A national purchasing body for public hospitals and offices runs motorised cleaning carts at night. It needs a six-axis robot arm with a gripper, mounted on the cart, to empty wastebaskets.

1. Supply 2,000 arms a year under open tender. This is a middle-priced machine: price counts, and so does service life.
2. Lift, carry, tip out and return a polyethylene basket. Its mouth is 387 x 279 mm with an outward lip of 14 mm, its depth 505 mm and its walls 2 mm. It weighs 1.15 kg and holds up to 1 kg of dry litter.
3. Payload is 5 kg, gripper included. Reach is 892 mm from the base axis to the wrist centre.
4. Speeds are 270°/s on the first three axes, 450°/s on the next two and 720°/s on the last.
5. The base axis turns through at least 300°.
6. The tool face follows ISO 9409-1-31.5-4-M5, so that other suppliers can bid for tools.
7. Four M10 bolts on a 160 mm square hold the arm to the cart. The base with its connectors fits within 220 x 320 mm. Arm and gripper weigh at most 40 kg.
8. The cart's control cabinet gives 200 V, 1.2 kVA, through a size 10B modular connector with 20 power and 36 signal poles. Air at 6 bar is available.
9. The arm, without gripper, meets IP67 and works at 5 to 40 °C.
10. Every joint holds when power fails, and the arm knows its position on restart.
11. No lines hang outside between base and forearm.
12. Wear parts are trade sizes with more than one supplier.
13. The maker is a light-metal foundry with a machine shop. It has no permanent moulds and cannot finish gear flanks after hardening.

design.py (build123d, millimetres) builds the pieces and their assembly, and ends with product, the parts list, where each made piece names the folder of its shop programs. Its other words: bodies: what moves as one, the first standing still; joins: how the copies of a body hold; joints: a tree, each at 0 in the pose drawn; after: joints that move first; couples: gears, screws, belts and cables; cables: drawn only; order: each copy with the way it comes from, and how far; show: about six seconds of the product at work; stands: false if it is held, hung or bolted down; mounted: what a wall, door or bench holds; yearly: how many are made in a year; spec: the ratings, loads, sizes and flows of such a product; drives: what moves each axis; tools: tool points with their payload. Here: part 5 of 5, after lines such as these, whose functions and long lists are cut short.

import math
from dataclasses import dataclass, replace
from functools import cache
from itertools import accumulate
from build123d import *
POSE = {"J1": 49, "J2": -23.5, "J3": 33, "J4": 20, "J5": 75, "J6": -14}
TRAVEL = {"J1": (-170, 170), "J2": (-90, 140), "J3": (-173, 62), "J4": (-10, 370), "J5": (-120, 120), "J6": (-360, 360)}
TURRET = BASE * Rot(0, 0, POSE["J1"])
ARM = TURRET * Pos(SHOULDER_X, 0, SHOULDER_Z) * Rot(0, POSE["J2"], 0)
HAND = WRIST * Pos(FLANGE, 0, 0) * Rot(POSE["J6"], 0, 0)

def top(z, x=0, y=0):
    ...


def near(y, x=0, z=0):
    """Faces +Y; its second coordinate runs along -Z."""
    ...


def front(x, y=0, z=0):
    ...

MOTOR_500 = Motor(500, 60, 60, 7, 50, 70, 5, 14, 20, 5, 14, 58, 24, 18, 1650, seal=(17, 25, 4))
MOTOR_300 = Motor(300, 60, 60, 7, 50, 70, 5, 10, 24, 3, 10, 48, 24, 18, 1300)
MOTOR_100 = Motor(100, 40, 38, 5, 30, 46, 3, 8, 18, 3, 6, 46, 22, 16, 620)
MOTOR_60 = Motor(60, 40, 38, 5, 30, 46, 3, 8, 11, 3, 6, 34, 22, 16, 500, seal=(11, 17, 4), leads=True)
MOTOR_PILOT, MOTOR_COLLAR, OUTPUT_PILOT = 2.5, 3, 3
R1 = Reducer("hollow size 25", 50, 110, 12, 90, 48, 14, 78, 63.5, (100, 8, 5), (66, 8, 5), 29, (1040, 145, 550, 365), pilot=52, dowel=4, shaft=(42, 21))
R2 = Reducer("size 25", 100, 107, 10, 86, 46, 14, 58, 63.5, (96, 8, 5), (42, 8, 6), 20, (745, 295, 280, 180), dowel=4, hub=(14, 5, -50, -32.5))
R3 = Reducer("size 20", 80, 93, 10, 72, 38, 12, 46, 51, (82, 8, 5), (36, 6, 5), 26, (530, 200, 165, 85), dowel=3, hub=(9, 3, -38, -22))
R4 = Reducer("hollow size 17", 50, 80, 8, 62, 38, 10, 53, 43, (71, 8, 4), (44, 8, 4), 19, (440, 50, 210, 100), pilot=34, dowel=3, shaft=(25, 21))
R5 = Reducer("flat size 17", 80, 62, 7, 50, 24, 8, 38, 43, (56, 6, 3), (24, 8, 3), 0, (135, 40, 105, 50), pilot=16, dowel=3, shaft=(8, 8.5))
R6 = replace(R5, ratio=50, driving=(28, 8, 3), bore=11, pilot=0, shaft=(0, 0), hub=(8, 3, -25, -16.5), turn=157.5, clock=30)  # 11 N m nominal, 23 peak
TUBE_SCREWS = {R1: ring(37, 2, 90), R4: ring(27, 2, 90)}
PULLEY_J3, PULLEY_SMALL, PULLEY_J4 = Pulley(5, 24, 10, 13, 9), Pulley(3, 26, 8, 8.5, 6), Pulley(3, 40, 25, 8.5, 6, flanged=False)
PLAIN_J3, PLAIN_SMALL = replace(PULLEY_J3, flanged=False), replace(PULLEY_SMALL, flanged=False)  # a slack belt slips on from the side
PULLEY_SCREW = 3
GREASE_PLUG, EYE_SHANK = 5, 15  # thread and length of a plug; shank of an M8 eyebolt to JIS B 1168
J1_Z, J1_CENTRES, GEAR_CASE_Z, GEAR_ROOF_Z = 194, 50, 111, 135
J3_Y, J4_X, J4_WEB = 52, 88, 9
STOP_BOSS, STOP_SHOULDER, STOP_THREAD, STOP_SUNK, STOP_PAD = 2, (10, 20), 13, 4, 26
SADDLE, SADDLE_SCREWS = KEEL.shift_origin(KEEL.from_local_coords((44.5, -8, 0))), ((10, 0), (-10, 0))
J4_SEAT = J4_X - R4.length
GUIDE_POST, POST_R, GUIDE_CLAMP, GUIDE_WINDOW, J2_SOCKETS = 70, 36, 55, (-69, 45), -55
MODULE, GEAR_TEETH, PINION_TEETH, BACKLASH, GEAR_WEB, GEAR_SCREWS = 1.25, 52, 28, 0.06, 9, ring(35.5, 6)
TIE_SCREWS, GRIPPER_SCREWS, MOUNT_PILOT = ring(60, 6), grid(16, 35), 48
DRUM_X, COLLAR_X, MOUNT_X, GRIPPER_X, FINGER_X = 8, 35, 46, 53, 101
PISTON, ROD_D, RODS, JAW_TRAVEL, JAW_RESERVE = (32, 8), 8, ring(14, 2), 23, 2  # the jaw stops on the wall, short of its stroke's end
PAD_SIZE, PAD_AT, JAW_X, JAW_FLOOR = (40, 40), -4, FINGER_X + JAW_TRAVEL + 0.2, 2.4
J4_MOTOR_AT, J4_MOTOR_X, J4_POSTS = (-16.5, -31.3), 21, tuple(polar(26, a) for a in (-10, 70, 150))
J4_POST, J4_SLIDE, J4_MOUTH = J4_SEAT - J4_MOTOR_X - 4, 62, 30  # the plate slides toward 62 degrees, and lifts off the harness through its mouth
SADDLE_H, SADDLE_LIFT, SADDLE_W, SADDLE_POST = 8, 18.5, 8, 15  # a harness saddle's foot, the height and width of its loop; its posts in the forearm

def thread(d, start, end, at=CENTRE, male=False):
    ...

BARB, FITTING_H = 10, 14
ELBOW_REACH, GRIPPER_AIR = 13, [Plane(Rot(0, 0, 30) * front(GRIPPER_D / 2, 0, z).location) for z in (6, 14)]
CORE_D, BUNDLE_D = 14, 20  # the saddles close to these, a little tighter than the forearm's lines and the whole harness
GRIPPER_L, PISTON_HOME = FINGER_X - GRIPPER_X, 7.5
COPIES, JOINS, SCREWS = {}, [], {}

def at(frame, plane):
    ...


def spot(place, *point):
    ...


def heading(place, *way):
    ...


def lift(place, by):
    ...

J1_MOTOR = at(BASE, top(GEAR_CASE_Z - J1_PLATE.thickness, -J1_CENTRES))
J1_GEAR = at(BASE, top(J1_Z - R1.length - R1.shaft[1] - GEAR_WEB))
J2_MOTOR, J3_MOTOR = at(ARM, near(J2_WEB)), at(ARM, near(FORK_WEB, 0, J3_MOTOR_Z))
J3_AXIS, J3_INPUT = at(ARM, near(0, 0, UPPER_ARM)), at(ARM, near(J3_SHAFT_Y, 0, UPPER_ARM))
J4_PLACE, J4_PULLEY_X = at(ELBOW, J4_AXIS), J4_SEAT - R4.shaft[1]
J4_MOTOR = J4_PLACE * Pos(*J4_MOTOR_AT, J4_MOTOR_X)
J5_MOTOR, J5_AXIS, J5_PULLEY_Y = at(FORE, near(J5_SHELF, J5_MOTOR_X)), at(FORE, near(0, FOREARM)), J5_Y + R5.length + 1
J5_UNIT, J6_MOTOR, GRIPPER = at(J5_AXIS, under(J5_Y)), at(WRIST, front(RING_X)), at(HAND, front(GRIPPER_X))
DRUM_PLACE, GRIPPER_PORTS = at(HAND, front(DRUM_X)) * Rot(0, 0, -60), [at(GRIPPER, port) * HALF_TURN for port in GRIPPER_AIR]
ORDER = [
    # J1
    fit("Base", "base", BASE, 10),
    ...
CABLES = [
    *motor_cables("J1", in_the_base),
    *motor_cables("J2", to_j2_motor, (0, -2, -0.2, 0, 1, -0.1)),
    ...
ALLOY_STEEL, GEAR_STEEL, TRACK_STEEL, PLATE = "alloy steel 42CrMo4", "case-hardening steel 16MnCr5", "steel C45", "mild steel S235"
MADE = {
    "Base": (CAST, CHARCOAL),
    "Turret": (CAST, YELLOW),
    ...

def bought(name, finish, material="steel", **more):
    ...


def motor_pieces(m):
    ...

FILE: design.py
def reducer_pieces(joint, r):
    name = f"strain wave reducer, {r.kind}, ratio {r.ratio}, with crossed roller bearing"
    output = thread(r.driving[2], 0, -r.bearing - 1, r.taps) + thread(3, OUTPUT_PILOT, OUTPUT_PILOT - 8, TUBE_SCREWS.get(r, ()))
    posts = thread(4, -r.length, 8 - r.length, J4_POSTS * (r is R4))
    end = -r.length - r.shaft[1]
    return {f"{joint} circular spline": bought(name, "blackened steel", grams=r.grams[0], threads=posts),
            f"{joint} roller ring": bought(name, "steel", grams=r.grams[1]),
            f"{joint} output seal": bought(name, "black rubber", "rubber NBR", grams=3),
            f"{joint} flexspline": bought(name, "steel", grams=r.grams[2], threads=output),
            f"{joint} wave generator": bought(name, "steel", grams=r.grams[3], threads=thread(3, end, end + 9, GEAR_SCREWS * (r is R1)))}


def tapped_at(plane, d, start, end):
    return thread(d, 0, 0)[0] | {"from": spot(plane.location, 0, 0, start), "to": spot(plane.location, 0, 0, end)}


def studded(name, finish, material, d, length, **more):
    return bought(name, finish, material, threads=thread(d, 0, -length, male=True), **more)


PIECES = {name: {"folder": name.lower().replace(" ", "_"), "material": material, "finish": finish} for name, (material, finish) in MADE.items()}
for motor in (MOTOR_500, MOTOR_300, MOTOR_100, MOTOR_60):
    PIECES |= motor_pieces(motor)
for axis, unit in zip(POSE, (R1, R2, R3, R4, R5, R6)):
    PIECES |= reducer_pieces(axis, unit)
for piece, wheel in {"J3 pulley": PLAIN_J3, "J3 motor pulley": PULLEY_J3, "J4 pulley": PULLEY_J4, "J4 motor pulley": PULLEY_SMALL, "J5 pulley": PLAIN_SMALL,
                     "Small pulley": PULLEY_SMALL}.items():
    radial = [tapped_at(tip, PULLEY_SCREW, PULLEY_SCREW + 1, 0) for tip in wheel.screws]
    kind = "flanged" if wheel.flanged else "plain"
    PIECES[piece] = bought(f"{kind} timing pulley HTD {wheel.pitch}M, {wheel.teeth} teeth, bore {wheel.bore} with keyway", "aluminium", "aluminium", threads=radial)
for piece, (size, length, standard) in SCREWS.items():
    PIECES[piece] = {"bought": f"{standard} M{size}x{length}", "finish": "stainless steel" if (size, length) in ((3, 8), (4, 50)) else "blackened steel"}
for side in ("inner", "outer"):
    PIECES[f"Bearing 6818 {side} ring"] = bought("ball bearing 6818-2RS C3, 90 x 115 x 13", "steel", grams=140)
    PIECES[f"Bearing 6806 {side} ring"] = bought("ball bearing 6806-2RS C3, 30 x 42 x 7", "steel", grams=12)
    PIECES[f"Bearing 6801 {side} ring"] = bought("ball bearing 6801-2RS, 12 x 21 x 5", "steel", grams=3)
    PIECES[f"Bearing 6900 {side} ring"] = bought("ball bearing 6900-2RS, 10 x 22 x 6", "steel", grams=5)
RUBBER, CYLINDER = ("black rubber", "rubber NBR"), "round twin-rod pneumatic cylinder, 46 mm, piston 32, stroke 25, 6 bar"
PIECES |= {
    "J3 belt": bought("timing belt HTD 465-5M-9", "black rubber", "rubber CR"),
    "J4 belt": bought("timing belt HTD 171-3M-6", "black rubber", "rubber CR"),
    "J5 belt": bought("timing belt HTD 318-3M-6", "black rubber", "rubber CR"),
    "Seal 148": bought("lip seal 148 x 164 x 8, made to order", *RUBBER),
    "Seal 90": bought("lip seal 90 x 115 x 9", *RUBBER),
    "Seal 35": bought("lip seal 35 x 42 x 4", *RUBBER),
    "Seal 28": bought("lip seal 28 x 35 x 4", *RUBBER),
    "Seal 12": bought("lip seal 12 x 16 x 3", *RUBBER),
    "End cap": bought("sealing cap for a 20 mm bore", *RUBBER),
    "Hole plug": bought("sealing plug for an 11 mm hole", *RUBBER),
    "Long grommet": bought("sleeve grommet for a 7 mm hole and a 4 mm cable, 11 long", *RUBBER),
    "Short grommet": bought("sleeve grommet for a 7 mm hole and a 4 mm cable, 9 long", *RUBBER),
    "Key 5x14": bought("parallel key DIN 6885 A 5 x 5 x 14", "steel"),
    "Key 3x10": bought("parallel key DIN 6885 A 3 x 3 x 10", "steel"),
    "Key 3x6": bought("parallel key DIN 6885 A 3 x 3 x 6", "steel"),
    "End washer 18": bought("shaft end washer 4.3 x 18 x 1.5", "zinc steel"),
    "End washer 12": bought("shaft end washer 3.2 x 12 x 1", "zinc steel"),
    "End washer 10": bought("shaft end washer 3.2 x 10.5 x 1", "zinc steel"),
    "Seal washer": bought("self-centring bonded seal washer for M4, 4.9 x 8.6 x 1, with a nitrile lip", "zinc steel"),
    "Stop pin": bought("dowel pin 10 m6 x 50, tempered and ground, which bends before it breaks", "steel", ALLOY_STEEL),
    "Stop screw": studded("shoulder screw ISO 7379, 10 x 20, M8", "blackened steel", "steel", 8, STOP_THREAD),
    "Stop sleeve": bought("urethane sleeve 10 x 26 x 16, 90 Shore A", "black rubber", "rubber PU"),
    "Grease plug": studded("screw plug M5 with hexagon socket and sealing coat", "blackened steel", "steel", GREASE_PLUG, GREASE_PLUG),
    "Circlip": bought("circlip DIN 472, 22 x 1", "blackened steel", "spring steel", flexible=True),
    "Dowel 3x10": {"bought": "ISO2338 3x10"},
    "Dowel 4x12": {"bought": "ISO2338 4x12"},
    "Dowel 5x10": {"bought": "ISO2338 5x10"},
    "Standoff": {"bought": "STANDOFF M3x10"},
    "Cell": {"bought": "CELL AA"},
    **{piece: bought(f"hexagon standoff M{d} x {length}, male and female", "zinc steel", threads=thread(d, 0, -6, male=True) + thread(d, length, length - 10))
       for piece, d, length in (("J4 post", 4, J4_POST), ("Guide post", 3, GUIDE_POST), ("Saddle post", 4, SADDLE_POST))},
    "J2 front buffer": studded("urethane buffer 20 x 8 with M4 stud, 90 Shore A", "black rubber", "rubber PU", 4, 6, grams=6),
    "J2 buffer": studded("urethane buffer 16 x 28 with M4 stud, 90 Shore A", "black rubber", "rubber PU", 4, 8, grams=9),
    "Capped port": studded("bulkhead fitting M5 with barb and cap", "blackened steel", "brass", 5, 4.5),
    "Silencer": studded("flat sintered silencer M5 with barb", "blackened steel", "brass", 5, 4.5),
    "Earth lug": bought("toothed ring terminal M4 for two leads", "zinc steel", "brass"),
    **{piece: bought(f"hinged harness saddle that closes to {bore} mm, with two M4 inserts {way}", "white plastic", "PA6", threads=thread(4, 0, SADDLE_H, SADDLE_SCREWS))
       for piece, bore, way in (("Harness saddle", CORE_D, "in line"), ("Base saddle", BUNDLE_D, "across"), ("Forearm saddle", CORE_D, "across"))},
    "Tube bush": bought("flanged cable bush for a 25 mm bore", "white plastic", "PA6"),
    "Tube liner": bought("PTFE tube for a 25 mm bore, 23 inside, cut to 79.5", "white plastic", "PTFE"),
    "J1 loop sleeve": bought("braided PTFE cable sleeve, 23 inside, cut to 335", "white plastic", "PTFE", flexible=True),
    "Band saddle": bought("locking wire saddle, 9 x 33.5 inside", "white plastic", "PA6"),
    "Lead saddle": bought("locking wire saddle, 7.2 x 3.6 inside", "white plastic", "PA6"),
    "Air fitting": studded("push-in bulkhead fitting M5 with barb, for 4 mm tube", "black plastic", "brass", 5, 4.5, grams=4),
    "Air elbow": studded("push-in swivel elbow M5 for 4 mm tube", "black plastic", "brass", 5, 4, grams=3),
    "Power plug": bought("keyed and latched 6-pole power plug, 250 V 10 A", "black plastic", "PA6"),
    "Small power plug": bought("keyed and latched 6-pole power plug, 250 V 3 A", "black plastic", "PA6"),
    "Encoder plug": bought("keyed and latched flat 6-pole signal plug, 30 V 1 A", "light grey plastic", "PA6"),
    "J6 coupler": bought("panel coupler for a power plug and a signal plug on each side, 250 V 3 A", "black plastic", "PA6"),
    "Cable gland": studded("cable gland M12 x 1.5 for one cord of 3 to 6.5 mm", "black plastic", "PA6", 12, 6),
    "Tool socket": studded("round 12-pole socket M20 x 1.5, 24 V 2 A, with cap", "zinc steel", "zinc", 20, 10, grams=30),
    "Eyebolt": studded("eyebolt JIS B 1168 M8", "zinc steel", "steel", 8, EYE_SHANK),
    "Harness clip": bought("hinged harness clip for a 20 mm bundle", "white plastic", "PA6"),
    "Harness connector": bought("keyed modular connector, size 10B: 20 power poles 250 V 16 A, 36 signal poles 4 A, and earth", "grey paint", "aluminium", grams=210),
    "Battery box": bought("panel holder for four AA cells, 6 V", "black plastic", "ABS", grams=30),
    "Battery lid": bought("contact lid for a four-cell holder", "black plastic", "ABS"),
    "Valve block": bought("manifold with two solenoid valves, a spring-return 5/2 that closes the jaw when unpowered and a normally closed 3/2, 24 V 1 W", "light grey plastic", "aluminium", grams=90),
    "Gripper body": bought(CYLINDER, "aluminium", "aluminium", grams=150, threads=[tapped_at(port, 5, 0, -4.8) for port in GRIPPER_AIR]
                           + thread(4, 0, 9, GRIPPER_SCREWS) + thread(4, GRIPPER_L, GRIPPER_L - 7.5, GRIPPER_SCREWS)),
    "Gripper jaw": bought(CYLINDER, "steel", grams=45, threads=thread(4, JAW_X - GRIPPER_X, JAW_X - GRIPPER_X - 9, RODS)),
    "Wastebasket": bought("wastebasket, 41 quart", "#1c3fa8 plastic", "HDPE", grams=1150, prop=True),
}

BODIES = {}
for copies in COPIES.values():
    for copy, body, _ in copies:
        BODIES.setdefault(body, []).append(copy)


def hinge(name, on, moves, place):
    joint = {"name": name, "type": "hinge", "on": on, "moves": moves, "at": spot(place, 0, 0, 0), "axis": heading(place, 0, 0, 1)}
    return joint | ({"range": [end - POSE[name] for end in TRAVEL[name]]} if name in POSE else {})


def geared(follower, joint, ratio, output="flexspline"):
    return {"follows": follower, "drive": joint, "ratio": ratio, "between": [f"{joint} wave generator-1", f"{joint} {output}-1"], "unit": True}


def drive(joint, motor, copy, rated, peak, speed):
    return {"joint": joint, "by": [f"Stator {motor.watts} W-{copy}", f"Rotor {motor.watts} W-{copy}"], "rated": rated, "peak": peak, "speed": speed, "brake": True}


def air(place, inlet, outlet):
    return {"of": "air", "bar": 6, "in": spot(place, *inlet), "out": spot(place, *outlet), "bore": 1.5}


product = {
    "name": "Six-axis long-arm robot with gripper",
    "yearly": 2000,
    "pieces": PIECES,
    "bodies": BODIES,
    "joins": JOINS,
    "joints": [
        hinge("J1", "base", "turret", at(TURRET, top(J1_Z))),
        hinge("J2", "turret", "upper arm", at(ARM, near(0))),
        hinge("J3", "upper arm", "elbow", J3_AXIS),
        hinge("J4", "elbow", "forearm", lift(J4_PLACE, J4_X)),
        hinge("J5", "forearm", "wrist", J5_AXIS),
        hinge("J6", "wrist", "hand", at(HAND, front(0))) | {"after": {"J5": -POSE["J5"]}},
        hinge("J1 input", "base", "J1 input", J1_GEAR),
        hinge("J1 rotor", "base", "J1 rotor", J1_MOTOR),
        hinge("J2 rotor", "upper arm", "J2 rotor", J2_MOTOR),
        hinge("J3 input", "upper arm", "J3 input", J3_INPUT),
        hinge("J3 rotor", "upper arm", "J3 rotor", J3_MOTOR),
        hinge("J4 input", "elbow", "J4 input", lift(J4_PLACE, J4_SEAT)),
        hinge("J4 rotor", "elbow", "J4 rotor", J4_MOTOR),
        hinge("J5 input", "forearm", "J5 input", lift(J5_AXIS, J5_PULLEY_Y)),
        hinge("J5 rotor", "forearm", "J5 rotor", J5_MOTOR),
        hinge("J6 rotor", "wrist", "J6 rotor", J6_MOTOR),
        {"name": "grip", "type": "slide", "on": "hand", "moves": "jaw", "at": spot(HAND, JAW_X, 0, 0), "axis": heading(HAND, -1, 0, 0), "range": [-JAW_RESERVE, JAW_TRAVEL]},
    ],
    "couples": [
        geared("J1 input", "J1", -R1.ratio),
        {"follows": "J1 rotor", "drive": "J1 input", "ratio": -GEAR_TEETH / PINION_TEETH, "between": ["J1 pinion-1", "J1 gear-1"]},
        geared("J2 rotor", "J2", R2.ratio),
        geared("J3 input", "J3", R3.ratio + 1, "circular spline"),
        {"follows": "J3 rotor", "drive": "J3 input", "between": ["J3 motor pulley-1", "J3 pulley-1"], "belt": "J3 belt-1"},
        geared("J4 input", "J4", -R4.ratio),
        {"follows": "J4 rotor", "drive": "J4 input", "between": ["J4 motor pulley-1", "J4 pulley-1"], "belt": "J4 belt-1"},
        geared("J5 input", "J5", -R5.ratio),
        {"follows": "J5 rotor", "drive": "J5 input", "between": ["Small pulley-1", "J5 pulley-1"], "belt": "J5 belt-1"},
        geared("J6 rotor", "J6", -R6.ratio),
    ],
    # rated: the motor's torque at 3000 rpm through the gearing at 70 to 80 %, or the reducer's lasting torque if that is less
    "drives": [
        drive("J1", MOTOR_500, 1, 72, 127, 270),
        drive("J2", MOTOR_500, 2, 125, 200, 270),
        drive("J3", MOTOR_300, 1, 58, 90, 270),
        drive("J4", MOTOR_100, 1, 17, 40, 450),
        drive("J5", MOTOR_100, 2, 15, 29, 450),
        drive("J6", MOTOR_60, 1, 6.9, 18, 720),
        # 480 N of piston, less a tenth for its seals
        {"joint": "grip", "by": ["Gripper body-1", "Gripper jaw-1"], "rated": 430, "peak": 430, "speed": 60},
    ],
    "tools": [{"on": "Tool flange-1", "at": spot(HAND, 0, 0, 0), "payload_kg": 5}],
    # Rails, all from the controller cabinet through the harness connector, except the last:
    #   servo power, 200 V three-phase from the six-axis amplifier, 18 power poles; one screened cable a motor: J1 and J2 3 A, 9 A peak, on 0.75 mm2;
    #     J3 2 A, 6 A peak, on 0.5 mm2; J4 and J5 1 A, 3 A peak, and J6 0.7 A, 2 A peak, on 0.2 mm2
    #   brakes, 24 V 2 A from the brake output, 12 signal poles: a pair in each power cable, for J2 and J3 a line of its own to the power plug;
    #     the two-channel stop circuit drops this rail and the servo contactors
    #   encoders, 5 V 1.5 A and six serial pairs to the amplifier's feedback inputs, 14 signal poles: one cable to the battery board, from there one a motor
    #   tool, 24 V 2 A, two valves and six inputs and outputs, 10 signal poles: the tool cable to valve block, tool socket and the gripper's switches
    #   earth: a core in each power cable, and a 1.5 mm2 lead from the connector to screws of their own in base, turret, upper arm, elbow and forearm;
    #     the wrist is bonded by the J6 motor's core, through the bare faces of its flange and the wrist ring
    #   backup, 6 V 0.3 mA from four cells through the battery board's fuse and diode to its six headers: a pair in each encoder cable
    # The lines that pass J1 are fine-stranded robot cables for torsion, with served screens, and polyurethane air tubes
    # The cables through J4, its earth lead and the J6 motor's leads are of the torsion class rated 360 degrees a metre each way at 10 mm across
    "cables": CABLES,
    "order": ORDER,
    "show": [
        {"move": {"J1": 55, "J2": 20, "J3": -10, "J4": -20, "J5": -91.5, "J6": 104}, "seconds": 1.6},
        {"move": {"J2": 33.5, "J3": 1.5, "J5": -116.5}, "seconds": 0.9},
        {"move": {"grip": JAW_TRAVEL}, "seconds": 0.5},
        {"move": {"grip": 0}, "seconds": 0.5},
        {"move": {"J1": -120, "J2": 25, "J3": -45, "J5": -62}, "seconds": 2},
        {"move": {"J4": 140}, "seconds": 1.3},
        {"move": {"J6": 135}, "seconds": 0.5},
        {"move": {"J4": -20, "J6": 104}, "seconds": 1.4},
        {"move": {"J1": 0, "J2": 0, "J3": 0, "J4": 0, "J5": 0, "J6": 0}, "seconds": 1.8},
    ],
    "stands": False,
    "mounted": ["Base-1"],
    "spec": {"grams": 29900, "volts": 200, "watts": 1200, "mates": [["Tool flange-1", "PCD 31.5"]],
             "flows": [air(place, (0, 0, FITTING_H - 1), (0, 0, 1 - BARB)) for _, _, place in COPIES["Air fitting"]]
                      + [air(place, (ELBOW_REACH - 1, 0, 5), (0, 0, -3)) for place in GRIPPER_PORTS]},
}
